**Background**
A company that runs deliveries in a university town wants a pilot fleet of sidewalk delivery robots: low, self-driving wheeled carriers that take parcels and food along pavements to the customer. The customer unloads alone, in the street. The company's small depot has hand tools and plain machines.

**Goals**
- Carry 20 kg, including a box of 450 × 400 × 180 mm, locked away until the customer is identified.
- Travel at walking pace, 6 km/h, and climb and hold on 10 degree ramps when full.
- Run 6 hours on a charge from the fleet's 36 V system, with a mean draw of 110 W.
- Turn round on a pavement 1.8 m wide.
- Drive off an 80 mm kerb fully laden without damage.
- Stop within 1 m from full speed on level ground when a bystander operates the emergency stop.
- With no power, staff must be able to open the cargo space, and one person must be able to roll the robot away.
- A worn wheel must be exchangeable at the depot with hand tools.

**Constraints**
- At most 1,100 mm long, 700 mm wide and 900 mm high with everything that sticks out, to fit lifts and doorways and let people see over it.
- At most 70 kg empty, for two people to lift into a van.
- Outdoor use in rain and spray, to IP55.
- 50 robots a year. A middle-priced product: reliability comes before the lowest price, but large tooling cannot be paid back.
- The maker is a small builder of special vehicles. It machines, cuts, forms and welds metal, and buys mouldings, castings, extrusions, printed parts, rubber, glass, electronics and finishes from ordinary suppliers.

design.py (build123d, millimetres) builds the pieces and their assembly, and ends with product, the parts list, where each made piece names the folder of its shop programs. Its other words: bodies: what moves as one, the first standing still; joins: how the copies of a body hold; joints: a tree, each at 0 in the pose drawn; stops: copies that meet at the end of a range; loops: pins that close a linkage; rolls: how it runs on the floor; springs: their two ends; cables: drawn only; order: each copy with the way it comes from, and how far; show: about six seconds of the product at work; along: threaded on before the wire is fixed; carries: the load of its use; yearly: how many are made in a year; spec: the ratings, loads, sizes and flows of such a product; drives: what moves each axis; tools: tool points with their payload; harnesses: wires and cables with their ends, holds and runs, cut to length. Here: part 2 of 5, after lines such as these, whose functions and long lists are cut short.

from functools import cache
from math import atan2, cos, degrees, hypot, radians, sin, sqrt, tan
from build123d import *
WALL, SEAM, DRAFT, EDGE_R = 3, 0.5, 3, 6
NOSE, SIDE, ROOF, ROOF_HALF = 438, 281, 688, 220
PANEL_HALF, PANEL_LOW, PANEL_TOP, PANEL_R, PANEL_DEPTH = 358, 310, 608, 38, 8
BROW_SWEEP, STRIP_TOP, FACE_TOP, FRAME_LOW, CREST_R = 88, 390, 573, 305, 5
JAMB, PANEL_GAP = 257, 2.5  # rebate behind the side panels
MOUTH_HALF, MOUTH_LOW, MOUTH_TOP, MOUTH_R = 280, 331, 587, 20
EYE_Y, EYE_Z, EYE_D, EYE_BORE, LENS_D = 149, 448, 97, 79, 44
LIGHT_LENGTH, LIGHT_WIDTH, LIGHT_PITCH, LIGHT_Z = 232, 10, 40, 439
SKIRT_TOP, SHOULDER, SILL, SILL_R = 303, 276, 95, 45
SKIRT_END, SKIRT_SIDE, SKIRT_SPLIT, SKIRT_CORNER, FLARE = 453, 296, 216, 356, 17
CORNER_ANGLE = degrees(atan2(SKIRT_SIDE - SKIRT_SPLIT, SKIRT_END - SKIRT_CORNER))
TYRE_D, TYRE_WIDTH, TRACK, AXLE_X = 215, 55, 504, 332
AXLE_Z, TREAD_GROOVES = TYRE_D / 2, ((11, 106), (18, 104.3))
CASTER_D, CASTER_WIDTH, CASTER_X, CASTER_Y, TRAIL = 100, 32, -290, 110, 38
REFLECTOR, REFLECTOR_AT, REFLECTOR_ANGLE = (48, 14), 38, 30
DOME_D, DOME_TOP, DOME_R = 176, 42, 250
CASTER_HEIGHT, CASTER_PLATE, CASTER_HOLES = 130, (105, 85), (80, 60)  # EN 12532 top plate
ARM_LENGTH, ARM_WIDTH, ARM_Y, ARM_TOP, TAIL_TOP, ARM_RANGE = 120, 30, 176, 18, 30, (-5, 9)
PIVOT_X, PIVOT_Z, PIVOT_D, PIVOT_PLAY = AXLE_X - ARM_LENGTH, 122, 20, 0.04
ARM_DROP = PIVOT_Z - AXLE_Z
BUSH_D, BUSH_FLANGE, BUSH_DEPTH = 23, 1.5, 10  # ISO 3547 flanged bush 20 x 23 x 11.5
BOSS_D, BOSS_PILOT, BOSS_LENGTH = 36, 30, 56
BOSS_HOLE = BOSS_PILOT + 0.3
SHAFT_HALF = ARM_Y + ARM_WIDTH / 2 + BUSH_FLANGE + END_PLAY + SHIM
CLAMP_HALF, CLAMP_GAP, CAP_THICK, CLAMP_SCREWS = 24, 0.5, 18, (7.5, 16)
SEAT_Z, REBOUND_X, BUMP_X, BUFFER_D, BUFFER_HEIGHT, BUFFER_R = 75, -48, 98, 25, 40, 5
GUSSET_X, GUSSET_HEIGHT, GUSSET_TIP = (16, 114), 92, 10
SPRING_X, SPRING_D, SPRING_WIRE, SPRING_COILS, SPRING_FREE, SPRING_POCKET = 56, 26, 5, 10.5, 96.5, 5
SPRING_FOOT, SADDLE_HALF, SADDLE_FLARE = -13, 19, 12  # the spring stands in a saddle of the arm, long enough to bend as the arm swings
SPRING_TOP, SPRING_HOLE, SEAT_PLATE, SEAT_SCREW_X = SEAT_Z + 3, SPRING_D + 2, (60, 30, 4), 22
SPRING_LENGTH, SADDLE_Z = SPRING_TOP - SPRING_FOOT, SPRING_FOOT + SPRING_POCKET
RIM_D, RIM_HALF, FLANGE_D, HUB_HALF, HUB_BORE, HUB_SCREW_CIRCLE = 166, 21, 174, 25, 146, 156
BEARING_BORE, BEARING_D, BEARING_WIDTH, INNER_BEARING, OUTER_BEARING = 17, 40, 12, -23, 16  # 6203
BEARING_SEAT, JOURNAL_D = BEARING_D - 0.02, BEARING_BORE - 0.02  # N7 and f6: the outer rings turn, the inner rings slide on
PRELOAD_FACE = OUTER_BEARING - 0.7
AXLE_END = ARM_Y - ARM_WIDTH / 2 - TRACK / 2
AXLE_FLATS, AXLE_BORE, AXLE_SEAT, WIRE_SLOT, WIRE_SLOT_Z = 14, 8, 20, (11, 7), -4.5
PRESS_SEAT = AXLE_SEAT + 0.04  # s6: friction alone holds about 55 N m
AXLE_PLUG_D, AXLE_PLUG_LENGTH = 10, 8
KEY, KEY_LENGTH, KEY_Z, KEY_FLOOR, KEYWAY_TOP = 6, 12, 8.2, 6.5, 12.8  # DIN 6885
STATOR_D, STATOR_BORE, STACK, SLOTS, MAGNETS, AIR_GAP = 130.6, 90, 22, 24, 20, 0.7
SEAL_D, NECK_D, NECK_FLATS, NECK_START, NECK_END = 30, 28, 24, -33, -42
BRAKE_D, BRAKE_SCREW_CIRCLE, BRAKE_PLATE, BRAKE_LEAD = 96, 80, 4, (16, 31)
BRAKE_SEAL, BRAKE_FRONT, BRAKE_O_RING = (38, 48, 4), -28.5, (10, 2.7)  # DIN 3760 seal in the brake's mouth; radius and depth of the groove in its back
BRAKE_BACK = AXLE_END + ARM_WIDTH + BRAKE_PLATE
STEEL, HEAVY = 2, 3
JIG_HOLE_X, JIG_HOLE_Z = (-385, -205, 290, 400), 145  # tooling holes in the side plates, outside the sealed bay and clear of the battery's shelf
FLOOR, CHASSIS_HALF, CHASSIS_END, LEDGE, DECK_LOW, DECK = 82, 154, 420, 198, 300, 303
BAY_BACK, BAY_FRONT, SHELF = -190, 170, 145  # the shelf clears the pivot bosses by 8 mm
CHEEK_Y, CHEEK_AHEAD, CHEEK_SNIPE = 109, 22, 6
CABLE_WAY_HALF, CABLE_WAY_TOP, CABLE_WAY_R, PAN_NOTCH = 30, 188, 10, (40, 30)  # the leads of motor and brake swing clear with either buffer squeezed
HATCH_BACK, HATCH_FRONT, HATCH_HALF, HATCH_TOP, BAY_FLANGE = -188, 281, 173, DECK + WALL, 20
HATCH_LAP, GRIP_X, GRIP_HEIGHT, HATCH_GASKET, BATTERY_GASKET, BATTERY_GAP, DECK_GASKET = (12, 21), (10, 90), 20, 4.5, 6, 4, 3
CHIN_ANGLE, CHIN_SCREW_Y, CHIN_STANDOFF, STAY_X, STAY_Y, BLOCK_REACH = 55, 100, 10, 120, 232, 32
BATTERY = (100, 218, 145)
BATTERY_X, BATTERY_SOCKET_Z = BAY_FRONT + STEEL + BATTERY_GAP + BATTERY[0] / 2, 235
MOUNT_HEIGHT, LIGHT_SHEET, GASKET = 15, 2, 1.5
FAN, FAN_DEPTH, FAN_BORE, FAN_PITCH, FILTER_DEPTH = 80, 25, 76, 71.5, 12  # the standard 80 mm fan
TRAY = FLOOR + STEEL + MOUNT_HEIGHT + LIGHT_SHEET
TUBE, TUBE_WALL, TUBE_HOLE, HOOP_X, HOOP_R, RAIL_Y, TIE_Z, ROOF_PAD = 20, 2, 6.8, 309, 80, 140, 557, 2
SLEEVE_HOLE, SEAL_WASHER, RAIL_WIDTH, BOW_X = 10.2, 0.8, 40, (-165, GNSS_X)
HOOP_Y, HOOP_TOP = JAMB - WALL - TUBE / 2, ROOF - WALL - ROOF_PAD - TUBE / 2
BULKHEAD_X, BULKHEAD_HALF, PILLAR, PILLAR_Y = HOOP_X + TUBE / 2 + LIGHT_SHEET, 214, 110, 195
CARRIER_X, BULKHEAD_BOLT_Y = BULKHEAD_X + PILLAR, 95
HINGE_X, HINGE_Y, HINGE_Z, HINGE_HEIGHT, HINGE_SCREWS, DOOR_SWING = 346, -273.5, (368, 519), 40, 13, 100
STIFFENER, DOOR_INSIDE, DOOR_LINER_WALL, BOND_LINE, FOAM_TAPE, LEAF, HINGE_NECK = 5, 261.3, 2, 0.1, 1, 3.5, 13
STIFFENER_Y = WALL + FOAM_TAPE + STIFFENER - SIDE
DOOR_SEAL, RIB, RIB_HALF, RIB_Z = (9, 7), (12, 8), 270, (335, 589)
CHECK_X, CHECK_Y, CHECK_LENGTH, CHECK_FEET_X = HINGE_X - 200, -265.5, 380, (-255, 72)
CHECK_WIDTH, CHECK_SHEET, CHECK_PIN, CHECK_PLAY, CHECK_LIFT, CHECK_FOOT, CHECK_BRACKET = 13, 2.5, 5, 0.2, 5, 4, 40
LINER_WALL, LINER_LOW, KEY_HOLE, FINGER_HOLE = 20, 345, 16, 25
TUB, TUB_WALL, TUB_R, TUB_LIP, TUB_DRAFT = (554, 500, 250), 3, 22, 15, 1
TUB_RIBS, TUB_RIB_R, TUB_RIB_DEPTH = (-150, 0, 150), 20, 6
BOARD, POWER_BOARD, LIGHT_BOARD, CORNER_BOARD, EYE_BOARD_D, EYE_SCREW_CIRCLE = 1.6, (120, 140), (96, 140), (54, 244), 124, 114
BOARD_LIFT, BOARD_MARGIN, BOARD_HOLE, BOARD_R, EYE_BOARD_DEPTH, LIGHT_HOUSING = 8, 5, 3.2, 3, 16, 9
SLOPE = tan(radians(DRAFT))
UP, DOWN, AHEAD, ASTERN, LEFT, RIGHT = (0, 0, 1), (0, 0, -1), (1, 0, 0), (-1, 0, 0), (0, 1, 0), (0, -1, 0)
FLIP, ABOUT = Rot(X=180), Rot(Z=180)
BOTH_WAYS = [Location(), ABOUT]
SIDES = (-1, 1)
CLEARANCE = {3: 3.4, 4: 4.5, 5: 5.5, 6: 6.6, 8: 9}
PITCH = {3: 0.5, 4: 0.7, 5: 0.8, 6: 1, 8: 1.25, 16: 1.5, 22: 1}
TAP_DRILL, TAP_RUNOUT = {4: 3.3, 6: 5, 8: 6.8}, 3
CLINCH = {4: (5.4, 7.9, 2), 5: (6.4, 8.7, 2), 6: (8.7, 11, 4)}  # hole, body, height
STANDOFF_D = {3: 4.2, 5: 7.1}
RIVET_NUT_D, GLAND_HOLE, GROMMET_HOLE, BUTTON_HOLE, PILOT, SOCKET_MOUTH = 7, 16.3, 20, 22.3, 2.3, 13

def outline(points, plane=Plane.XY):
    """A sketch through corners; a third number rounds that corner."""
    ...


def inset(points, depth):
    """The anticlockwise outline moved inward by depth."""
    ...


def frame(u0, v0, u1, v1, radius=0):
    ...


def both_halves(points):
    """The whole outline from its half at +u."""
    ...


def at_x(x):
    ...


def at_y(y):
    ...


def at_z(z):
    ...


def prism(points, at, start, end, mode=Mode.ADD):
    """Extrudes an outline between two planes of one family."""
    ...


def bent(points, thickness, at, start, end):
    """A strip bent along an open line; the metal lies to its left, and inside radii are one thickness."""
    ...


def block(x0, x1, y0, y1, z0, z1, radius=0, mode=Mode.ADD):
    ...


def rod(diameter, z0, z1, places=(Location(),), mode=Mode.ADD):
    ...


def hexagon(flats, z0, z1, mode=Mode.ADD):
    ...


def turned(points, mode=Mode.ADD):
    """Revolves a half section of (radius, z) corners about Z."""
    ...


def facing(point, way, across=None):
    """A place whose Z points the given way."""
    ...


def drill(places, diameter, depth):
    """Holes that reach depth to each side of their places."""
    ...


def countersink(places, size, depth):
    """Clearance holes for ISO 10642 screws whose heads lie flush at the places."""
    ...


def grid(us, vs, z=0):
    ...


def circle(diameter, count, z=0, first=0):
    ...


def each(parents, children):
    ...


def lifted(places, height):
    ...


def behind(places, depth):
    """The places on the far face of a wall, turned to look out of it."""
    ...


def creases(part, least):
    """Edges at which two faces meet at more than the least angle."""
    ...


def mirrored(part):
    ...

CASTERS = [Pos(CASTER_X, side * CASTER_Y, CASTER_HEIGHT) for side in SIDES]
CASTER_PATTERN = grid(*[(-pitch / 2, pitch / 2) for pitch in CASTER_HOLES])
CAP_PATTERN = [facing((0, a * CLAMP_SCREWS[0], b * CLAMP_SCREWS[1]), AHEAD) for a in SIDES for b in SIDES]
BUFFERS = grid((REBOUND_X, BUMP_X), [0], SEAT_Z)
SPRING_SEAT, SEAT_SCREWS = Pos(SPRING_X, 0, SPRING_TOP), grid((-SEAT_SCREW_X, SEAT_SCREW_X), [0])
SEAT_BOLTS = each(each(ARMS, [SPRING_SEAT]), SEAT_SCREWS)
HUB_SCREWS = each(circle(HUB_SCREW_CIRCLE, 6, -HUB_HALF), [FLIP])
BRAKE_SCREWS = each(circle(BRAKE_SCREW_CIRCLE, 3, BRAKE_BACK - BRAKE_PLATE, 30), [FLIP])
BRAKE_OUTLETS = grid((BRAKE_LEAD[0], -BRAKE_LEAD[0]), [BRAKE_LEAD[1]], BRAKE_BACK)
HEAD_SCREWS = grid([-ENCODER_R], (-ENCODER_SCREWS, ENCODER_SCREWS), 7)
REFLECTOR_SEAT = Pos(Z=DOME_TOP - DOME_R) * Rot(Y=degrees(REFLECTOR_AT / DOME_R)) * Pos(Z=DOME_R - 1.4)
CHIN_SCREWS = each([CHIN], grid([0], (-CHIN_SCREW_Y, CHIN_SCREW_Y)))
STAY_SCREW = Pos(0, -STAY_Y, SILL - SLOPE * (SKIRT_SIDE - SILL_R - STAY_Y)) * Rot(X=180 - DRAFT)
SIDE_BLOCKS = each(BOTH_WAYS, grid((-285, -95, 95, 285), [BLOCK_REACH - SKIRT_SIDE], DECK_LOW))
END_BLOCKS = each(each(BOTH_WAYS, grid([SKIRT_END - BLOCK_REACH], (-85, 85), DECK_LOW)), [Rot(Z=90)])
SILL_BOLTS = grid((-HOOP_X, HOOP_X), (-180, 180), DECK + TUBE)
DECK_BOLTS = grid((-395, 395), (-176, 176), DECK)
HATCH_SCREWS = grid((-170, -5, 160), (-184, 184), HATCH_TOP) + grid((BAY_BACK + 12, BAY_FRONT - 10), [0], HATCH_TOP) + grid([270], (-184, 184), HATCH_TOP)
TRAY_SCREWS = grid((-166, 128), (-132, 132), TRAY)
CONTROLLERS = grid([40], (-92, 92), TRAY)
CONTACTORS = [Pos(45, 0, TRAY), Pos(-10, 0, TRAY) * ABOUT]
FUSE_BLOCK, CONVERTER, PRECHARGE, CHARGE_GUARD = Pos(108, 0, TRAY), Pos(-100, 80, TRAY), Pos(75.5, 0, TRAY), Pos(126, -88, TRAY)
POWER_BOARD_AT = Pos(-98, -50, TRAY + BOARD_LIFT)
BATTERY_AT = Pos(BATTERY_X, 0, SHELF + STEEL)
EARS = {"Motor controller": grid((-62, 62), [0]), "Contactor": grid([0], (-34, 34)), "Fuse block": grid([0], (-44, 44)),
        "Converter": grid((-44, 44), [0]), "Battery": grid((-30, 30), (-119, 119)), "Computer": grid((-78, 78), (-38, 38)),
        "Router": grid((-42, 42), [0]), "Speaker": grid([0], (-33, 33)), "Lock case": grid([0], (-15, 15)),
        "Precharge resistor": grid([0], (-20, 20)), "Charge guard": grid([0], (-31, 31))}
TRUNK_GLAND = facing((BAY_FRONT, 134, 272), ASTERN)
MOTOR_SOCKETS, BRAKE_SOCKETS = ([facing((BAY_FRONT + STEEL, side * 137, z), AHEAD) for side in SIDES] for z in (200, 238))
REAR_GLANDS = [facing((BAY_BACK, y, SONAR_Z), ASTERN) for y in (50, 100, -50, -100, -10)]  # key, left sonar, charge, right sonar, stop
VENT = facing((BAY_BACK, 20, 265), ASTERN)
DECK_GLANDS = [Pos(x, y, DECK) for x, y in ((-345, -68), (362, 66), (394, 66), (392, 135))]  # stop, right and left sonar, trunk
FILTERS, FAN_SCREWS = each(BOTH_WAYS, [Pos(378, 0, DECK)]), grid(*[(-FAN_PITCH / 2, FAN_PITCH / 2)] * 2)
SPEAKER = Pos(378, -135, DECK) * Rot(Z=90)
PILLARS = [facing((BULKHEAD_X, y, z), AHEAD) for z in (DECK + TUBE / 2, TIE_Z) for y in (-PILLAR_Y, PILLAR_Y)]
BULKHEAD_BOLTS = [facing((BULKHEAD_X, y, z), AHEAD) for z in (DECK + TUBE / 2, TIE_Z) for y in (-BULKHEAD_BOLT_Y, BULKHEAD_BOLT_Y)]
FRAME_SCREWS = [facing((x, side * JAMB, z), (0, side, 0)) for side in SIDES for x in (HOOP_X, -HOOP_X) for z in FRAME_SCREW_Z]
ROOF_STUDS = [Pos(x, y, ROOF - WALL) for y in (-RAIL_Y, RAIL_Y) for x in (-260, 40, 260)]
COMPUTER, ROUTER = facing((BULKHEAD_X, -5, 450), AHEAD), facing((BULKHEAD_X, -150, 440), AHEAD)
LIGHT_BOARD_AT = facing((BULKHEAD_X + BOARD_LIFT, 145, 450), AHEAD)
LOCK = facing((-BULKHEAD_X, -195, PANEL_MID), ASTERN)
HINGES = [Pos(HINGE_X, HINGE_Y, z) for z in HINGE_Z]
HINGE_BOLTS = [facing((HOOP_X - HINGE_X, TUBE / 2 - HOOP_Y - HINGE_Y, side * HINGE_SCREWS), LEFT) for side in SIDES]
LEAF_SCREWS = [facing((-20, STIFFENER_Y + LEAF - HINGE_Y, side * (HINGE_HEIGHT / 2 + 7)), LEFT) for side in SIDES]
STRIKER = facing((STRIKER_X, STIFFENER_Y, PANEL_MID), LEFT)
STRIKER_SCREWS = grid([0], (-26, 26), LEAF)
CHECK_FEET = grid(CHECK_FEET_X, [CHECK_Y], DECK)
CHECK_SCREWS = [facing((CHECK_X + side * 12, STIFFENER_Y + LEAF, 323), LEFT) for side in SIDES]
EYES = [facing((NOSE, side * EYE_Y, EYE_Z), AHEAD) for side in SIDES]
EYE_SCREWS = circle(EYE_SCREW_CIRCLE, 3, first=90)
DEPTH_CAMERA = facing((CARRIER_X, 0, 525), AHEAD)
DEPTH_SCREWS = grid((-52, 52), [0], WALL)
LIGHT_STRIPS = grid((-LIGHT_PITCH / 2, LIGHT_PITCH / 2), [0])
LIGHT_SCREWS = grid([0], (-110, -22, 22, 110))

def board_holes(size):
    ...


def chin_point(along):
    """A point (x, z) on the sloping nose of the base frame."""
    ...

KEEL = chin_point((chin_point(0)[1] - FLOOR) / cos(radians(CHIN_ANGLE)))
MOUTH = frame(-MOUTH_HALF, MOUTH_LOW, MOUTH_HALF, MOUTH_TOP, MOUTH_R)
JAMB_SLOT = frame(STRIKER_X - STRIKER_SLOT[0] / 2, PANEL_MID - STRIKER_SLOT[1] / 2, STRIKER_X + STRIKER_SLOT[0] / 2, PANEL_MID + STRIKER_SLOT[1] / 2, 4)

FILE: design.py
def make_corner_housing():
    width, length = CORNER_BOARD
    with BuildPart() as housing:
        block(-width / 2 - 2, width / 2 + 2, -length / 2, length / 2, -WALL - LIGHT_HOUSING, -WALL, 3)
        with BuildSketch(*LIGHT_STRIPS):
            SlotOverall(LIGHT_LENGTH - 3, LIGHT_WIDTH - 3, rotation=90)
        extrude(amount=-20, mode=Mode.SUBTRACT)
        for low, top in ((-104, -28), (-16, 16), (28, 104)):
            block(-13, 13, low, top, -20, 0, 3, Mode.SUBTRACT)
        drill(LIGHT_SCREWS, PILOT, 20)
    return housing.part


def make_tyre():
    half, tread = TYRE_WIDTH / 2, TYRE_D / 2
    wall = [(RIM_D / 2, RIM_HALF), (FLANGE_D / 2 + 1, RIM_HALF), (FLANGE_D / 2 + 2, half, 1), (tread - 5, half, 14)]
    with BuildPart() as tyre:
        turned([*wall, (tread + 1.7, 0, 60), *[(p[0], -p[1], *p[2:]) for p in wall[::-1]]])
        for side in SIDES:
            for radius, floor in ((95, 26), (99.5, 23)):
                turned([(radius - 0.4, side * floor), (radius + 0.4, side * floor), (radius + 1.2, side * 30), (radius - 1.2, side * 30)], Mode.SUBTRACT)
            for z, floor in TREAD_GROOVES:
                turned([(floor, side * z - 0.4), (floor, side * z + 0.4), (floor + 3, side * z + 2.4), (floor + 3, side * z - 2.4)], Mode.SUBTRACT)
    return tyre.part


def make_wheel_cover():
    """A dome whose four hooks snap over the hub's bearing boss. Their backs slope at 45 degrees, so a blade in the rim's notch lifts it off."""
    def crown(radius, depth):
        return radius, DOME_TOP - DOME_R + sqrt((DOME_R - depth) ** 2 - radius ** 2)

    edge = DOME_D / 2
    hook = [(25.2, 39), (25.2, 28.2), (24.4, 27.4), (24.4, 27.1), (25.4, 25.2), (26.4, 25.2), (26.4, 39)]
    with BuildPart() as cover:
        with BuildSketch(Plane.XZ):
            with BuildLine():
                ThreePointArc(crown(0, 0), crown(edge / 2, 0), crown(edge, 0))
                Polyline(crown(edge, 0), (edge, HUB_HALF), (edge - 7, HUB_HALF), crown(edge - 7, WALL))
                ThreePointArc(crown(edge - 7, WALL), crown(edge / 2, WALL), crown(0, WALL))
                Line(crown(0, WALL), crown(0, 0))
            make_face()
        revolve(axis=Axis.Z)
        for k in range(4):
            revolve(outline(hook, Plane.XZ.rotated((0, 0, 30 + 90 * k))), Axis.Z, 30)
        block(-edge, 8 - edge, -5, 5, HUB_HALF - 1, HUB_HALF + 0.8, mode=Mode.SUBTRACT)
        block(-edge, 2 - edge, -5, 5, HUB_HALF, DOME_TOP, mode=Mode.SUBTRACT)
        with BuildSketch(REFLECTOR_SEAT):
            RectangleRounded(REFLECTOR[0] + 0.6, REFLECTOR[1] + 0.6, 4.3)
        extrude(amount=WALL, mode=Mode.SUBTRACT)
    return cover.part


# ================================================================ Base frame: welded steel sheet

JIG_HOLES = [facing((x, -CHASSIS_HALF, JIG_HOLE_Z), RIGHT) for x in JIG_HOLE_X]


def make_right_plate():
    beam = CASTER_HEIGHT + HEAVY
    nose, heel = chin_point(-22), chin_point(22)
    cable_way = [(AXLE_X - CABLE_WAY_HALF, FLOOR, 4), *[(AXLE_X + side * CABLE_WAY_HALF, CABLE_WAY_TOP, CABLE_WAY_R) for side in SIDES]]
    elevation = [(BAY_BACK - 8, FLOOR, 6), *cable_way, (*KEEL, 4), (*nose, 6), (CHASSIS_END, 150, 6), (CHASSIS_END, 320), (-CHASSIS_END, 320), (-CHASSIS_END, 150, 6),
                 (-nose[0], nose[1], 6), (-heel[0], heel[1], 4), (CASTER_X - 68, beam - 2, 8), (CASTER_X + 68, beam - 2, 8)]
    with BuildPart() as plate:
        bent([(-CHASSIS_HALF, FLOOR - 1), (-CHASSIS_HALF, DECK_LOW), (-LEDGE, DECK_LOW)], STEEL, at_x, -500, 500)
        prism(elevation, at_y, -300, 0, Mode.INTERSECT)
        prism(frame(-390, 180, -220, 272, 15), at_y, -170, -140, Mode.SUBTRACT)
        drill([facing((PIVOT_X, -CHASSIS_HALF, PIVOT_Z), RIGHT)], BOSS_HOLE, 5)
        drill(JIG_HOLES, CLEARANCE[5], 5)
        drill(SILL_BOLTS + DECK_BOLTS, CLINCH[6][0], 26)
        drill(HATCH_SCREWS, CLINCH[4][0], 10)
        drill(lifted(SEAT_BOLTS, DECK_LOW - PIVOT_Z - SPRING_TOP), 7, 3)  # for the driver
    return plate.part


def make_left_plate():
    return mirrored(make_right_plate())


def make_pan():
    """Back wall, floor and nose of the base frame."""
    back, (length, depth) = AXLE_X - CABLE_WAY_HALF, PAN_NOTCH
    with BuildPart() as pan:
        bent([(BAY_BACK + BAY_FLANGE, DECK_LOW), (BAY_BACK, DECK_LOW), (BAY_BACK, FLOOR), KEEL, chin_point(-20)], STEEL, at_y, -CHASSIS_HALF, CHASSIS_HALF)
        drill(REAR_GLANDS + [VENT], GLAND_HOLE, 3)
        drill(TRAY_SCREWS, CLEARANCE[4], 25)
        drill(HATCH_SCREWS, CLINCH[4][0], 10)
        drill(CHIN_SCREWS, STANDOFF_D[5], 15)
        drill(grid([300], (-100, 100), FLOOR), 10, 3)  # drains
        for side in SIDES:
            block(back, back + length, side * CHASSIS_HALF - depth, side * CHASSIS_HALF + depth, FLOOR, FLOOR + STEEL, CABLE_WAY_R, Mode.SUBTRACT)
    return pan.part


BATTERY_WINDOW = frame(-56, BATTERY_SOCKET_Z - 16, 36, BATTERY_SOCKET_Z + 16, 6)


def make_cross_wall():
    with BuildPart() as wall:
        bent([(BAY_FRONT + STEEL, FLOOR + STEEL), (BAY_FRONT + STEEL, DECK_LOW), (BAY_FRONT + STEEL - BAY_FLANGE, DECK_LOW)], STEEL, at_y, -CHASSIS_HALF, CHASSIS_HALF)
        prism(BATTERY_WINDOW, at_x, BAY_FRONT - 1, BAY_FRONT + 3, Mode.SUBTRACT)
        drill([TRUNK_GLAND] + BRAKE_SOCKETS, GLAND_HOLE, 3)
        drill(MOTOR_SOCKETS, BUTTON_HOLE, 3)
        drill(HATCH_SCREWS, CLINCH[4][0], 10)
    return wall.part


def make_battery_gasket():
    with BuildPart() as gasket:
        prism(inset(BATTERY_WINDOW, -9), at_x, 0, BATTERY_GASKET)
        prism(inset(BATTERY_WINDOW, -1), at_x, 0, BATTERY_GASKET, Mode.SUBTRACT)
    return gasket.part


def make_seam_sealer():
    """Fills the groove between the end of a wall's flange and the bend of a side plate, level with the gasket's seat."""
    radius = 2 * STEEL
    with BuildPart() as sealer:
        block(-8, 8, 0, radius, -STEEL, 0)
        drill([facing((0, radius, -radius), AHEAD)], 2 * radius, 9)
    return sealer.part


def make_battery_shelf():
    front = BATTERY_X + BATTERY[0] / 2 + 6
    with BuildPart() as shelf:
        bent([(BAY_FRONT + STEEL, SHELF), (front, SHELF), (front, SHELF + 25)], STEEL, at_y, -CHASSIS_HALF, CHASSIS_HALF)
        drill(each([BATTERY_AT], EARS["Battery"]), CLINCH[5][0], 3)
        for side in SIDES:
            block(BATTERY_X - 32, BATTERY_X + 32, min(side * 10, side * 95), max(side * 10, side * 95), SHELF, SHELF + STEEL, 12, Mode.SUBTRACT)
    return shelf.part


def make_caster_beam():
    back, front, top = CASTER_X - 62, CASTER_X + 62, CASTER_HEIGHT + 32
    with BuildPart() as beam:
        bent([(back, top), (back, CASTER_HEIGHT), (front, CASTER_HEIGHT), (front, top)], HEAVY, at_y, -CHASSIS_HALF, CHASSIS_HALF)
        drill(each(CASTERS, CASTER_PATTERN), CLEARANCE[8], 4)
        block(CASTER_X - 35, CASTER_X + 35, -50, 50, 0, top, 25, Mode.SUBTRACT)
    return beam.part


def make_tail_bar():
    with BuildPart() as bar:
        block(-18, 18, -CHASSIS_HALF, CHASSIS_HALF, -STEEL, 0)
        drill(grid([0], (-CHIN_SCREW_Y, CHIN_SCREW_Y)), STANDOFF_D[5], 3)
    return bar.part


def make_skirt_stay():
    seat = (STAY_SCREW * Pos(Z=-WALL)).position
    root, tip = -CHASSIS_HALF - STEEL, -STAY_Y - 12
    with BuildPart() as stay:
        bent([*[(y, seat.Z + SLOPE * (seat.Y - y)) for y in (tip, root)], (root, SILL + 30)], STEEL, at_x, -15, 15)
        drill([STAY_SCREW], CLINCH[5][0], 6)
    return stay.part


BRACKET_HALF = ARM_Y - CHASSIS_HALF - STEEL


def make_spring_bracket():
    """The spring is dropped in through it, unloaded."""
    back, front = REBOUND_X - 20, GUSSET_X[1] + 7
    with BuildPart() as bracket:
        bent([(back, SEAT_Z + 34), (back, SEAT_Z), (front, SEAT_Z)], HEAVY, at_y, -BRACKET_HALF, BRACKET_HALF)
        drill(BUFFERS, CLINCH[6][0], 4)
        drill([SPRING_SEAT], SPRING_HOLE, 4)
        drill(each([SPRING_SEAT], SEAT_SCREWS), CLINCH[5][0], 4)
    return bracket.part


def make_bracket_gusset():
    """Carries the blows of spring and buffer up the side plate to its ledge."""
    with BuildPart() as gusset:
        prism([(0, 0), (2 * BRACKET_HALF, 0), (2 * BRACKET_HALF, 5), (GUSSET_TIP, GUSSET_HEIGHT, 3), (0, GUSSET_HEIGHT)], at_x, -HEAVY / 2, HEAVY / 2)
    return gusset.part


def make_spring_seat():
    """Its two screws take hold while the spring is still free, and draw it down to its fitted length."""
    length, width, thickness = SEAT_PLATE
    with BuildPart() as seat:
        block(-length / 2, length / 2, -width / 2, width / 2, 0, thickness, 8)
        drill(SEAT_SCREWS, CLEARANCE[5], 5)
        drill([Location()], 8.3, 5)
    return seat.part


SPIGOT_R = SPRING_D / 2 - SPRING_WIRE - 0.5
SPIGOT_OUT = [(3.5, HEAVY), (4, HEAVY - 0.5), (4, 0), (SPIGOT_R, 0), (SPIGOT_R, -8)]
BOSS_OUT = [(BOSS_PILOT / 2 - 1, BOSS_LENGTH), (BOSS_PILOT / 2, BOSS_LENGTH - 1), (BOSS_PILOT / 2, 3.5), (BOSS_D / 2, 3.5), (BOSS_D / 2, 0)]
BOSS_IN = [(PIVOT_D / 2 + 0.8, BOSS_LENGTH), (PIVOT_D / 2, BOSS_LENGTH - 0.8), (PIVOT_D / 2, 0)]
SHAFT_THREAD = 20


def make_spring_spigot():
    with BuildPart() as spigot:
        turned([(0, HEAVY), *SPIGOT_OUT, (0, SPIGOT_OUT[-1][1])])
    return spigot.part


def make_pivot_boss():
    with BuildPart() as boss:
        turned(BOSS_OUT + BOSS_IN[::-1])
    return boss.part


def make_pivot_cheek():
    """Holds the inner end of the pivot boss, so that the overhung wheel does not bend the side plate. Its snipped corners clear the cross wall's welds."""
    back, front, low = BAY_FRONT + STEEL, PIVOT_X + CHEEK_AHEAD, FLOOR + STEEL
    corners = [(back + CHEEK_SNIPE, low), (front, low), (front, SHELF), (back + CHEEK_SNIPE, SHELF), (back, SHELF - CHEEK_SNIPE), (back, low + CHEEK_SNIPE)]
    with BuildPart() as cheek:
        prism(corners, at_y, -STEEL / 2, STEEL / 2)
        drill([facing((PIVOT_X, 0, PIVOT_Z), RIGHT)], BOSS_HOLE, STEEL)
    return cheek.part


DECK_END, DECK_SIDE, DECK_CORNER = SKIRT_END - FLARE - 4, SKIRT_SIDE - FLARE - 4, 70


def make_deck():
    end, side, cut = DECK_END, DECK_SIDE, DECK_CORNER * tan(radians(CORNER_ANGLE))
    with BuildPart() as deck:
        prism(both_halves([(end - DECK_CORNER, -side, 5), (end, cut - side, 5), (end, side - cut, 5), (end - DECK_CORNER, side, 5)]), at_z, DECK_LOW, DECK)
        block(HATCH_BACK, HATCH_FRONT, -HATCH_HALF, HATCH_HALF, 0, 400, 10, Mode.SUBTRACT)
        drill(SILL_BOLTS + DECK_BOLTS, 8, 25)
        drill(SIDE_BLOCKS + END_BLOCKS, 7, 4)
        drill(HATCH_SCREWS, 5.5, 8)
        drill(DECK_GLANDS, GLAND_HOLE, 4)
        drill(CHECK_FEET, CLINCH[5][0], 4)
        drill(FILTERS, FAN_BORE, 4)
        drill(each(FILTERS, FAN_SCREWS), CLEARANCE[4], 4)
        drill(each([SPEAKER], EARS["Speaker"]), CLINCH[4][0], 4)
        drill(each([SPEAKER], circle(32, 12) + circle(16, 6) + [Location()]), 4.5, 4)
    return deck.part


def make_deck_gasket():
    """Sponge rubber, which the side frames and both carriers stand on."""
    rebate = PANEL_HALF + PANEL_GAP
    quarter = [(rebate, JAMB), (rebate, SIDE - 4), (rebate + 3, SIDE - 4), (CARRIER_X + WALL, ROOF_HALF + 3)]
    foot = both_halves([(x, -y) for x, y in quarter] + quarter[::-1])
    inner = [(rebate + 22, JAMB - 6), (CARRIER_X - 3, ROOF_HALF - 4)]
    with BuildPart() as gasket:
        prism(inset(foot, -1.5), at_z, 0, DECK_GASKET)
        prism(both_halves([(x, -y) for x, y in inner] + inner[::-1]), at_z, 0, DECK_GASKET, Mode.SUBTRACT)
        with Locations(*grid((-HOOP_X, HOOP_X), (-HOOP_Y, HOOP_Y))):
            Box(TUBE + 1, TUBE, 2 * DECK_GASKET, mode=Mode.SUBTRACT)
    return gasket.part


HATCH_EDGE = HATCH_HALF + HATCH_LAP[1]


def make_hatch():
    """It lies on the deck; a tab on the door's side is bent up as a grip."""
    with BuildPart() as hatch:
        block(HATCH_BACK - HATCH_LAP[0], HATCH_FRONT + HATCH_LAP[0], -HATCH_EDGE, HATCH_EDGE, DECK, HATCH_TOP, 10)
        bent([(-HATCH_EDGE - 16, DECK + GRIP_HEIGHT), (-HATCH_EDGE - 16, DECK), (-HATCH_HALF, DECK)], WALL, at_x, *GRIP_X)
        countersink(HATCH_SCREWS, 4, 4)
    return hatch.part


def make_hatch_gasket():
    band = frame(BAY_BACK + 5, 2 - HATCH_HALF, BAY_FRONT - 3, HATCH_HALF - 2, 16)
    with BuildPart() as gasket:
        prism(band, at_z, DECK_LOW, DECK_LOW + HATCH_GASKET)
        prism(inset(band, 14), at_z, DECK_LOW, DECK_LOW + HATCH_GASKET, Mode.SUBTRACT)
        drill(HATCH_SCREWS, CLEARANCE[4], 8)
    return gasket.part


UNIT_SCREWS = (each(CONTROLLERS, EARS["Motor controller"]) + each(CONTACTORS, EARS["Contactor"])
               + each([FUSE_BLOCK], EARS["Fuse block"]) + each([CONVERTER], EARS["Converter"])
               + each([PRECHARGE], EARS["Precharge resistor"]) + each([CHARGE_GUARD], EARS["Charge guard"]))
POWER_BOARD_SCREWS = each([POWER_BOARD_AT], board_holes(POWER_BOARD))


def make_electronics_tray():
    with BuildPart() as tray:
        block(-178, 140, -144, 144, TRAY - LIGHT_SHEET, TRAY, 8)
        drill(TRAY_SCREWS, CLEARANCE[4], 3)
        drill(UNIT_SCREWS, CLINCH[4][0], 3)
        drill(POWER_BOARD_SCREWS, STANDOFF_D[3], 12)
    return tray.part


# ================================================================ Spring arms and hub motors


def tapped(places, size, depth):
    """Blind threads at the major diameter, over their tapping holes."""
    rod(size, 0, -depth, places, Mode.SUBTRACT)
    rod(TAP_DRILL[size], 0, -depth - TAP_RUNOUT * PITCH[size], places, Mode.SUBTRACT)


def make_cross_shaft():
    radius = (PIVOT_D - PIVOT_PLAY) / 2
    with BuildPart() as shaft:
        Cylinder(radius, 2 * SHAFT_HALF)
        chamfer(shaft.edges().filter_by(GeomType.CIRCLE), 1)
        tapped([turn * Pos(Z=SHAFT_HALF) for turn in (Location(), FLIP)], 8, SHAFT_THREAD)
    return shaft.part


ARM_END, ARM_TAIL, AXLE_SLOT, AXLE_SLOT_R = ARM_LENGTH - CLAMP_GAP, REBOUND_X - 12, BEARING_BORE, 0.5
SADDLE = [(SPRING_X + x, z, radius) for x, z, radius in both_halves([(SADDLE_HALF + SADDLE_FLARE, ARM_TOP, 5), (SADDLE_HALF, SADDLE_Z, 7)])]
ARM_OUTLINE = [(ARM_TAIL, 16, 5), (24, -ARM_DROP - CLAMP_HALF, 20), (ARM_END, -ARM_DROP - CLAMP_HALF, 1), (ARM_END, ARM_TOP, 1), *SADDLE,
               (-12, ARM_TOP, 12), (-30, TAIL_TOP, 12), (ARM_TAIL, TAIL_TOP, 3)]
CAP_OUTLINE = frame(-ARM_WIDTH / 2, -CLAMP_HALF, ARM_WIDTH / 2, CLAMP_HALF, 2)
CAP_THREAD, CAP_SLOT = 14, AXLE_SLOT + 0.4


def make_swing_arm():
    """The slot at its end has the axle's section: the round walls carry the wheel's load, the flat floor its torque."""
    half = ARM_WIDTH / 2
    with BuildPart() as arm:
        prism(ARM_OUTLINE, at_y, -half, half)
        drill([facing((0, 0, 0), LEFT)], BUSH_D, ARM_WIDTH)
        chamfer(arm.edges().filter_by(GeomType.CIRCLE).filter_by(lambda edge: abs(edge.radius - BUSH_D / 2) < 0.01), 0.5)
        with BuildSketch(facing((ARM_LENGTH, 0, -ARM_DROP), LEFT)) as slot:
            Circle(AXLE_SLOT / 2)
            Rectangle(AXLE_FLATS, AXLE_SLOT + 1, mode=Mode.INTERSECT)
            fillet(slot.vertices(), AXLE_SLOT_R)
        extrude(amount=half, both=True, mode=Mode.SUBTRACT)
        rod(SPRING_D + 1.5, SPRING_FOOT, ARM_TOP, [Pos(X=SPRING_X)], Mode.SUBTRACT)
        tapped(each([Pos(ARM_END, 0, -ARM_DROP)], CAP_PATTERN), 6, CAP_THREAD)
    return arm.part


def make_suspension_spring():
    with BuildPart() as spring:
        turned(frame(SPRING_D / 2 - SPRING_WIRE, 0, SPRING_D / 2, SPRING_LENGTH))
    return spring.part


def make_axle_cap():
    with BuildPart() as cap:
        prism(CAP_OUTLINE, at_x, CLAMP_GAP, CAP_THICK)
        block(0, AXLE_FLATS / 2, -ARM_WIDTH, ARM_WIDTH, -CAP_SLOT / 2, CAP_SLOT / 2, mode=Mode.SUBTRACT)
        drill(CAP_PATTERN, CLEARANCE[6], 20)
    return cap.part


AXLE_TIP, AXLE_COLLAR, JOURNAL = OUTER_BEARING + BEARING_WIDTH, 11.5, BEARING_BORE / 2


def axle_outboard(stock=0):
    journal, seat = JOURNAL_D / 2 + stock, PRESS_SEAT / 2 + stock
    return [(JOURNAL - 0.6, AXLE_TIP), (journal, AXLE_TIP - 1), (journal, PRELOAD_FACE - 0.2), (seat - 0.5, PRELOAD_FACE - 0.2), (seat, PRELOAD_FACE - 1), (seat, 2), (AXLE_COLLAR, 2)]


def axle_inboard(stock=0):
    journal, shoulder = JOURNAL_D / 2 + stock, INNER_BEARING + BEARING_WIDTH
    return [(JOURNAL - 0.8, AXLE_END), (JOURNAL - 0.05, AXLE_END + 1.5), (JOURNAL - 0.05, NECK_START - 2), (journal, NECK_START - 1), (journal, shoulder), (AXLE_COLLAR, shoulder)]


def make_axle():
    """Hollow for the motor's cable; its flats take the torque of motor and brake. Tempered to 38 HRC, it bears 6.4 kN on the tyre; a kerb at full speed gives 4.6."""
    with BuildPart() as axle:
        turned([(0, AXLE_TIP), *axle_outboard(), *axle_inboard()[::-1], (AXLE_BORE / 2, AXLE_END), (AXLE_BORE / 2, 0), (0, 0.3 * AXLE_BORE)])
        turned([(0, AXLE_END), (AXLE_PLUG_D / 2, AXLE_END), (AXLE_PLUG_D / 2, AXLE_END + AXLE_PLUG_LENGTH), (0, AXLE_END + AXLE_PLUG_LENGTH + 0.3 * AXLE_PLUG_D)], Mode.SUBTRACT)
        for side in SIDES:
            block(side * AXLE_FLATS / 2, side * 12, -12, 12, AXLE_END, BRAKE_BACK, mode=Mode.SUBTRACT)
        with BuildSketch(facing((0, 0, WIRE_SLOT_Z), LEFT, UP)):
            SlotOverall(*WIRE_SLOT)
        extrude(amount=15, mode=Mode.SUBTRACT)
        with BuildSketch(facing((KEY_FLOOR, 0, KEY_Z), AHEAD, UP)):
            SlotOverall(KEY_LENGTH, KEY)
        extrude(amount=8, mode=Mode.SUBTRACT)
    return axle.part


CARRIER_OUT = [(16.5, PRELOAD_FACE), (17, PRELOAD_FACE - 0.5), (17, 7), (STATOR_BORE / 2 - 0.8, 7), (STATOR_BORE / 2 - 0.03, 6), (STATOR_BORE / 2 - 0.03, -STACK / 2), (47.5, -STACK / 2), (47.5, -13)]
CARRIER_IN = [(41.5, -13), (41, -12.5), (41, 2), (AXLE_SEAT / 2 + 0.6, 2), (AXLE_SEAT / 2, 2.6), (AXLE_SEAT / 2, PRELOAD_FACE)]


def make_stator_carrier():
    with BuildPart() as carrier:
        turned(CARRIER_OUT + CARRIER_IN)
        block(0, KEYWAY_TOP, -KEY / 2, KEY / 2, 0, 20, mode=Mode.SUBTRACT)
        drill(HEAD_SCREWS, CLEARANCE[3], 6)
    return carrier.part


BOSS_TOP, SNAP_GROOVE, HUB_THREAD, HUB_ROOM, BOSS_R = 34, (24, 25.5, 28), 10, 69.5, 25
SHELL_RIM = [(RIM_D / 2 - 0.6, -RIM_HALF), (RIM_D / 2, 1 - RIM_HALF), (RIM_D / 2, RIM_HALF), (FLANGE_D / 2, RIM_HALF)]
SHELL_FACE = [(BOSS_R - 1.2, BOSS_TOP), (BOSS_R, BOSS_TOP - 2.5), (BOSS_R, HUB_HALF), (FLANGE_D / 2 - 0.5, HUB_HALF), (FLANGE_D / 2, HUB_HALF - 0.5)]
SHELL_IN = [(HUB_BORE / 2 + 0.6, -RIM_HALF), (HUB_BORE / 2, 1.5 - RIM_HALF), (HUB_BORE / 2, STACK / 2 + 1), (HUB_ROOM, STACK / 2 + 1), (HUB_ROOM, OUTER_BEARING),
            (BEARING_D / 2 + 0.5, OUTER_BEARING), (BEARING_SEAT / 2, OUTER_BEARING + 0.8), (BEARING_SEAT / 2, AXLE_TIP), (16, AXLE_TIP), (16, AXLE_TIP + 2)]


def make_hub_shell():
    with BuildPart() as shell:
        turned([(0, BOSS_TOP), *SHELL_FACE, *SHELL_RIM[::-1], *SHELL_IN, (0, SHELL_IN[-1][1])])
        turned(frame(BOSS_R, OUTER_BEARING, HUB_ROOM, RIM_HALF), Mode.SUBTRACT)
        turned(frame(*SNAP_GROOVE[:2], BOSS_R, SNAP_GROOVE[2]), Mode.SUBTRACT)
        tapped(lifted(HUB_SCREWS, RIM_HALF - HUB_HALF), 4, HUB_THREAD)
    return shell.part


COVER_TOP, SPIGOT_TOP, SPIGOT_R, ORING_GROOVE, COVER_POCKET = INNER_BEARING + BEARING_WIDTH, -14, HUB_BORE / 2 - 0.03, (71.4, -18.6, -15.8), (27, 68)
COVER_SPIGOT = [(BOSS_R - 0.4, COVER_TOP), (BOSS_R, COVER_TOP - 0.4), (BOSS_R, SPIGOT_TOP), (SPIGOT_R - 0.5, SPIGOT_TOP), (SPIGOT_R, SPIGOT_TOP - 0.5), (SPIGOT_R, -RIM_HALF), (FLANGE_D / 2, -RIM_HALF)]
SEAL_TRACK = BRAKE_SEAL[0] / 2
COVER_NECK = [(NECK_D / 2 - 0.6, NECK_END), (NECK_D / 2, NECK_END + 0.6), (NECK_D / 2, NECK_START), (SEAL_TRACK - 0.6, NECK_START), (SEAL_TRACK, NECK_START + 1.2),
              (SEAL_TRACK, BRAKE_FRONT + 1.5), (BOSS_R, BRAKE_FRONT + 1.5), (BOSS_R, -HUB_HALF), (FLANGE_D / 2 - 0.5, -HUB_HALF), (FLANGE_D / 2, 0.5 - HUB_HALF)]

COVER_IN = [(BEARING_D / 2 + 0.5, COVER_TOP), (BEARING_SEAT / 2, COVER_TOP - 0.8), (BEARING_SEAT / 2, INNER_BEARING), (SEAL_D / 2 + 0.5, INNER_BEARING),
            (SEAL_D / 2, INNER_BEARING - 0.8), (SEAL_D / 2, INNER_BEARING - 8), (9.5, INNER_BEARING - 8), (9.5, NECK_END)]


def make_hub_cover():
    with BuildPart() as cover:
        turned(COVER_NECK + COVER_SPIGOT[::-1] + COVER_IN)
        turned(frame(COVER_POCKET[0], -RIM_HALF, COVER_POCKET[1], SPIGOT_TOP), Mode.SUBTRACT)
        turned(frame(*ORING_GROOVE[:2], HUB_BORE / 2, ORING_GROOVE[2]), Mode.SUBTRACT)
        for side in SIDES:
            block(side * NECK_FLATS / 2, side * NECK_D, -NECK_D, NECK_D, NECK_END, NECK_START, mode=Mode.SUBTRACT)
        drill(HUB_SCREWS, CLEARANCE[4], 4)
    return cover.part


def flatted(diameter, flats, z0, z1):
    """Cuts a hole with two flats."""
    with BuildSketch(at_z(z0)) as hole:
        Circle(diameter / 2)
        Rectangle(flats, diameter + 1, mode=Mode.INTERSECT)
    extrude(hole.sketch, z1 - z0, mode=Mode.SUBTRACT)


def make_brake_plate():
    with BuildPart() as plate:
        rod(BRAKE_D + 2, BRAKE_BACK - BRAKE_PLATE, BRAKE_BACK)
        flatted(BEARING_BORE + 0.2, AXLE_FLATS + 0.2, AXLE_END, 0)
        countersink(BRAKE_SCREWS, 5, 5)
        drill(BRAKE_OUTLETS, 8, 5)
    return plate.part


# ================================================================ Upper frame, cargo bay and door

HOOP_BOLTS = each(HINGES, HINGE_BOLTS)
CROSS_HALF, RAIL_HALF = HOOP_Y - TUBE / 2, HOOP_X - TUBE / 2


def sleeved(places, hole):
    """Bolt holes through a tube, opened out in the far wall for a crush sleeve."""
    drill(places, hole, 5)
    drill(behind(places, TUBE), SLEEVE_HOLE, 5)


def hoop(x):
    """A square tube bent into an arch, with holes for three rivet nuts in each post."""
    arch = both_halves([(HOOP_Y, 0), (HOOP_Y, HOOP_TOP, HOOP_R)])
    for half, mode in ((TUBE / 2, Mode.ADD), (TUBE / 2 - TUBE_WALL, Mode.SUBTRACT)):
        with BuildSketch(at_x(x)) as band:
            add(outline(inset(arch, -half)))
            add(outline(inset(arch, half)), mode=Mode.SUBTRACT)
        extrude(band.sketch, half, both=True, mode=mode)
    split(bisect_by=at_z(DECK))
    drill(FRAME_SCREWS, RIVET_NUT_D, 8)


def make_front_hoop():
    with BuildPart() as piece:
        hoop(HOOP_X)
        sleeved(HOOP_BOLTS, CLEARANCE[5])
    return piece.part


def make_rear_hoop():
    with BuildPart() as piece:
        hoop(-HOOP_X)
    return piece.part


def tube(half_length, width=TUBE):
    Box(width, 2 * half_length, TUBE)
    Box(width - 2 * TUBE_WALL, 2 * half_length, TUBE - 2 * TUBE_WALL, mode=Mode.SUBTRACT)


TUBE_NUTS = [facing((TUBE / 2, side * BULKHEAD_BOLT_Y, 0), AHEAD) for side in SIDES]
PILLAR_HOLES = [facing((-TUBE / 2, side * PILLAR_Y, 0), ASTERN) for side in SIDES]
SILL_HOLES = [Pos(0, bolt.position.Y, TUBE / 2) for bolt in SILL_BOLTS[:2]]
RAIL_HOLES = [Pos(0, -stud.position.X, -TUBE / 2) * FLIP for stud in ROOF_STUDS[:3]]


def make_tie_tube():
    with BuildPart() as piece:
        tube(CROSS_HALF)
        drill(TUBE_NUTS, RIVET_NUT_D, 5)
        sleeved(PILLAR_HOLES, CLEARANCE[4])
    return piece.part


def make_sill_tube():
    with BuildPart() as piece:
        add(make_tie_tube())
        sleeved(SILL_HOLES, TUBE_HOLE)
    return piece.part


def make_roof_rail():
    with BuildPart() as piece:
        tube(RAIL_HALF, RAIL_WIDTH)
        sleeved(RAIL_HOLES, TUBE_HOLE)
    return piece.part


def roof_channel(hole):
    """A channel between the rails, on which the roof lies."""
    half = RAIL_Y - RAIL_WIDTH / 2
    with BuildPart() as channel:
        bent([(28, -18), (28, 0), (-28, 0), (-28, -18)], LIGHT_SHEET, at_y, -half, half)
        drill([Location()], hole + 1.2, 3)
    return channel.part


def make_stop_bridge():
    return roof_channel(BUTTON_HOLE)


def make_roof_bow():
    return roof_channel(GLAND_HOLE)


BULKHEAD_SCREWS = each([COMPUTER], EARS["Computer"]) + each([ROUTER], EARS["Router"])
LIGHT_BOARD_SCREWS = each([LIGHT_BOARD_AT], board_holes(LIGHT_BOARD))
LOCK_SCREWS = each([LOCK], EARS["Lock case"])


def bulkhead(way):
    prism(frame(-BULKHEAD_HALF, DECK + 1.5, BULKHEAD_HALF, TIE_Z + TUBE / 2, 6), at_x, way * (BULKHEAD_X - LIGHT_SHEET), way * BULKHEAD_X)
    drill(each(BOTH_WAYS, PILLARS), 5.5, 3)
    drill(each(BOTH_WAYS, BULKHEAD_BOLTS), 6, 3)


def make_front_bulkhead():
    with BuildPart() as plate:
        bulkhead(1)
        drill(BULKHEAD_SCREWS, CLINCH[4][0], 3)
        drill(LIGHT_BOARD_SCREWS, STANDOFF_D[3], 12)
    return plate.part


def make_rear_bulkhead():
    with BuildPart() as plate:
        bulkhead(-1)
        drill(LOCK_SCREWS, CLINCH[4][0], 3)
        for y in (-165, 15):
            prism(frame(y, 350, y + 150, 520, 25), at_x, -400, 0, Mode.SUBTRACT)
    return plate.part


CARRIER_SCREWS = lifted(each(BOTH_WAYS, PILLARS), PILLAR + WALL)
CARRIER = frame(SEAM - ROOF_HALF, FRAME_LOW, ROOF_HALF - SEAM, TIE_Z + TUBE / 2, 1)


def carrier(way):
    prism(CARRIER, at_x, way * CARRIER_X, way * (CARRIER_X + WALL))
    countersink(CARRIER_SCREWS, 4, 4)


def make_face_carrier():
    with BuildPart() as plate:
        carrier(1)
        drill(EYES, EYE_D + 0.8, 8)
        drill(each(EYES, EYE_SCREWS), STANDOFF_D[3], 8)
        countersink(each([DEPTH_CAMERA], DEPTH_SCREWS), 3, 4)
        with BuildSketch(DEPTH_CAMERA):
            RectangleRounded(88, 22, 8)
            with Locations((0, -110)):
                RectangleRounded(140, 140, 20)
        extrude(amount=WALL, mode=Mode.SUBTRACT)
    return plate.part


def make_rear_carrier():
    with BuildPart() as plate:
        carrier(-1)
        prism(frame(-180, 335, 180, 535, 20), at_x, -500, 0, Mode.SUBTRACT)
    return plate.part


def make_panel_tape():
    """Adhesive foam between a carrier and its plastic panels, between the upper and lower screws."""
    band = frame(1 - ROOF_HALF, 320, ROOF_HALF - 1, 550, 16)
    with BuildPart() as tape:
        prism(band, at_x, CARRIER_X + WALL, CARRIER_X + WALL + FOAM_TAPE)
        prism(inset(band, 12), at_x, CARRIER_X, NOSE, Mode.SUBTRACT)
    return tape.part


def make_eye_seal():
    """Adhesive foam round each eye, between carrier and window."""
    with BuildPart() as tape:
        turned(frame(EYE_D / 2 + 0.3, 0, EYE_D / 2 + 6, FOAM_TAPE))
    return tape.part


# The tub stands on a foam floor between two foam ends, 5 mm below the door's sill. Tub and floor lift out through the door.
LINER_SIDE, LINER_HALF = JAMB - WALL, RAIL_HALF - LINER_WALL
TUB_AT = Pos(Z=HATCH_TOP + LINER_WALL + TUB[2] / 2)
TUB_SECTION = frame(-TUB[0] / 2, -TUB[2] / 2, TUB[0] / 2, TUB[2] / 2, TUB_R)
TUB_MOUTH = inset(TUB_SECTION, TUB_LIP + TUB_WALL)


def make_liner_end():
    with BuildPart() as board:
        prism(frame(1 - LINER_SIDE, LINER_LOW, LINER_SIDE - 1, TIE_Z + TUBE), at_x, LINER_HALF, RAIL_HALF)
        drill(PILLARS[2:], KEY_HOLE, 50)
    return board.part


def make_liner_floor():
    """The hatch's grip locates it."""
    with BuildPart() as board:
        block(12 - LINER_HALF, LINER_HALF - 12, 5 - LINER_SIDE, LINER_SIDE - 5, 0, LINER_WALL, 3)
        block(GRIP_X[0] - 3, GRIP_X[1] + 3, -HATCH_EDGE - 17, FINGER_HOLE - HATCH_EDGE - 13, 0, LINER_WALL, 2, Mode.SUBTRACT)
    return board.part


@cache
def tub_form(depth):
    """The closed moulding, with draft to each side of its level parting and ribs pressed into its flats."""
    length, width, height = (size / 2 for size in TUB)
    with BuildPart() as form:
        with BuildSketch():
            Rectangle(2 * (length - depth), 2 * (width - depth))
        extrude(amount=height - depth, taper=TUB_DRAFT)
        fillet(form.edges().group_by(Axis.Z)[-1].filter_by(Axis.Y), TUB_R - depth)
        fillet([edge for edge in creases(form.part, 30) if edge.center().Z > 1], 10 - depth)
        mirror(about=Plane.XY)
        stand_off = TUB_RIB_R - TUB_RIB_DEPTH
        ribs = [facing((x, 0, side * (height + stand_off)), LEFT) for x in TUB_RIBS for side in SIDES]
        ribs += grid(TUB_RIBS, [width + stand_off]) + grid((-length - stand_off, length + stand_off), TUB_RIBS)
        drill(ribs, 2 * (TUB_RIB_R + depth), length)
    return form.part


def make_cargo_tub():
    """Its mouth is routed out, and leaves a lip that holds spills and gives a grip."""
    with BuildPart() as tub:
        add(tub_form(0))
        add(tub_form(TUB_WALL), mode=Mode.SUBTRACT)
        prism(TUB_MOUTH, at_y, -TUB[1] / 2 - 1, 10 - TUB[1] / 2, Mode.SUBTRACT)
    return tub.part


DOOR_THREADS = each(HINGES, LEAF_SCREWS) + each([STRIKER], STRIKER_SCREWS) + CHECK_SCREWS


def door_ring(start, end):
    """The ribs end on its gussets. Its window runs on between the hinges, where the cables leave the door."""
    low, top = PANEL_LOW + 7, PANEL_TOP - 6.5
    window = [(-303, low + 24, 12), (230, low + 24, 12), (280, 405, 5), (322, 405, 5), (322, 482, 5), (280, 482, 5), (230, top - 19, 12), (-303, top - 19, 12)]
    prism([(-350, low, 5), (HINGE_X - HINGE_NECK, low, 5), (HINGE_X - HINGE_NECK, top, 25), (-350, top, 32)], at_y, start, end)
    prism(window, at_y, -SIDE, 0, Mode.SUBTRACT)


def make_door_stiffener():
    with BuildPart() as stiffener:
        door_ring(STIFFENER_Y - STIFFENER, STIFFENER_Y)
        drill(DOOR_THREADS, 4, 10)
    return stiffener.part


def make_door_tape():
    """Adhesive foam, which lets the skin grow on the stiffener in the sun."""
    with BuildPart() as tape:
        door_ring(WALL - SIDE, WALL + FOAM_TAPE - SIDE)
    return tape.part


@cache
def door_liner_form(depth):
    with BuildPart() as form:
        loft([outline(inset(MOUTH, depth - 13.5 - SLOPE * (y - DOOR_INSIDE)), at_y(-y)) for y in (DOOR_INSIDE + depth, 5 - STIFFENER_Y)], ruled=True)
        fillet(form.faces().sort_by(Axis.Y)[-1].edges(), 4.5 - depth)
    return form.part


LINER_NOTCH = (CHECK_BRACKET + 2, LEAF + 0.5)


def make_door_liner():
    with BuildPart() as liner:
        add(door_liner_form(0))
        add(door_liner_form(DOOR_LINER_WALL), mode=Mode.SUBTRACT)
        split(bisect_by=at_y(STIFFENER_Y + BOND_LINE), keep=Keep.BOTTOM)
        block(CHECK_X - LINER_NOTCH[0] / 2, CHECK_X + LINER_NOTCH[0] / 2, STIFFENER_Y, STIFFENER_Y + LINER_NOTCH[1], PANEL_LOW, MOUTH_LOW, mode=Mode.SUBTRACT)
    return liner.part


def make_door_rib():
    with BuildPart() as rib:
        Box(2 * RIB_HALF, RIB[1], RIB[0])
    return rib.part


def make_door_seal():
    """A hollow D, which the shut door squeezes by 2.7 mm with about 65 N in all."""
    width, height = DOOR_SEAL
    with BuildPart() as seal:
        for wall, mode in ((0, Mode.ADD), (1.2, Mode.SUBTRACT)):
            with BuildPart(mode=mode) as profile:
                prism(inset(MOUTH, wall - 0.5 - width), at_y, -JAMB - wall, wall - JAMB - height)
                prism(inset(MOUTH, -wall - 0.5), at_y, -SIDE, 0, Mode.SUBTRACT)
                fillet(profile.faces().sort_by(Axis.Y)[0].edges(), 4 - wall)
        drill([Pos(0, -JAMB - 2.5, MOUTH_LOW - width)], 2, 2)  # vent
    return seal.part


def make_lock_gasket():
    with BuildPart() as gasket:
        prism(inset(JAMB_SLOT, -6), at_y, WALL - JAMB, WALL + GASKET - JAMB)
        prism(JAMB_SLOT, at_y, -SIDE, 0, Mode.SUBTRACT)
    return gasket.part


# ================================================================ Circuit boards

# Where each connector stands on its board.
PLUGS = {"Power board": {"J1": (-32, 60), "J2": (38, 51), "J3": (52, -4), "J4": (52, 22), "J5": (-52, -14), "J6": (-34, -60), "J7": (-10, -60),
                         "J8": (-52, 8), "J9": (-52, 28), "J11": (16, -60), "J12": (40, -60), "J13": (52, -24), "J14": (-52, -31)},
         "Light board": {"J1": (6, -54), "J2": (-31, -55), "J3": (-38, -28), "J4": (-34, -15), "J5": (-14, -15), "J6": (10, -15), "J7": (32, -15), "J8": (41, 28),
                         "J9": (14, -28), "J11": (2, 62), "J12": (-18, 62), "J13": (-20, -28), "J14": (34, -28)},
         "Corner board": {"J1": (0, 0)}, "Eye board": {"J1": (0, -30)}}


def bare_board(size, holes):
    with BuildPart() as board:
        block(-size[0] / 2, size[0] / 2, -size[1] / 2, size[1] / 2, 0, BOARD, BOARD_R)
        drill(holes, BOARD_HOLE, 2)
    return board.part


def make_power_board():
    return bare_board(POWER_BOARD, board_holes(POWER_BOARD))


def make_light_board():
    return bare_board(LIGHT_BOARD, board_holes(LIGHT_BOARD))


def make_corner_board():
    return bare_board(CORNER_BOARD, LIGHT_SCREWS)


def make_eye_board():
    with BuildPart() as board:
        rod(EYE_BOARD_D, 0, BOARD)
        drill(EYE_SCREWS, BOARD_HOLE, 2)
    return board.part


# ================================================================ Standard parts

HEADS = {"ISO4762": {3: (5.5, 3, 2.5), 4: (7, 4, 3), 5: (8.5, 5, 4), 6: (10, 6, 5), 8: (13, 8, 6)},
         "ISO7380": {3: (5.7, 1.65, 2), 4: (7.6, 2.2, 2.5), 5: (9.5, 2.75, 3), 6: (10.5, 3.3, 4)},
         "ISO10642": {3: (6.72, 1.86, 2), 4: (8.96, 2.48, 2.5), 5: (11.2, 3.1, 3)}}  # across, high, key


@cache
def make_screw(standard, size, length):
    across, high, key = HEADS[standard][size]
    head = {"ISO4762": [(size / 2, 0), (across / 2, 0), (across / 2, high, size / 10), (0, high)],
            "ISO7380": [(size / 2, 0), (across / 2, 0), (across / 2, high / 4), (across / 3, high, high / 2), (0, high)],
            "ISO10642": [(size / 2, -high), (across / 2, 0), (0, 0)]}[standard]
    with BuildPart() as screw:
        turned([(0, -length), (size * 0.4, -length), (size / 2, size / 10 - length), *head])
        hexagon(key, head[-1][1], head[-1][1] - high * 0.55, Mode.SUBTRACT)
    return screw.part


def make_tapping_screw():
    with BuildPart() as screw:
        turned([(0, -9.5), (0.3, -9.5), (1.45, -7.2), (1.45, 0), (2.75, 0), (2.75, 2.4, 1.2), (0, 2.4)])
        for x, y in ((1.4, 0.35), (0.35, 1.4)):
            block(-x, x, -y, y, 1.2, 3, mode=Mode.SUBTRACT)
    return screw.part


def make_ring(bore, across, z0, z1):
    """A washer, sleeve, insert, standoff, rivet nut, rubber mount or bearing ring."""
    with BuildPart() as ring:
        turned(frame(bore / 2, z0, across / 2, z1))
    return ring.part


def make_nut(size, flats, high, collar=0):
    with BuildPart() as nut:
        hexagon(flats, 0, high)
        if collar:
            rod(flats * 0.88, high, high + collar)
        drill([Location()], size, 20)
    return nut.part
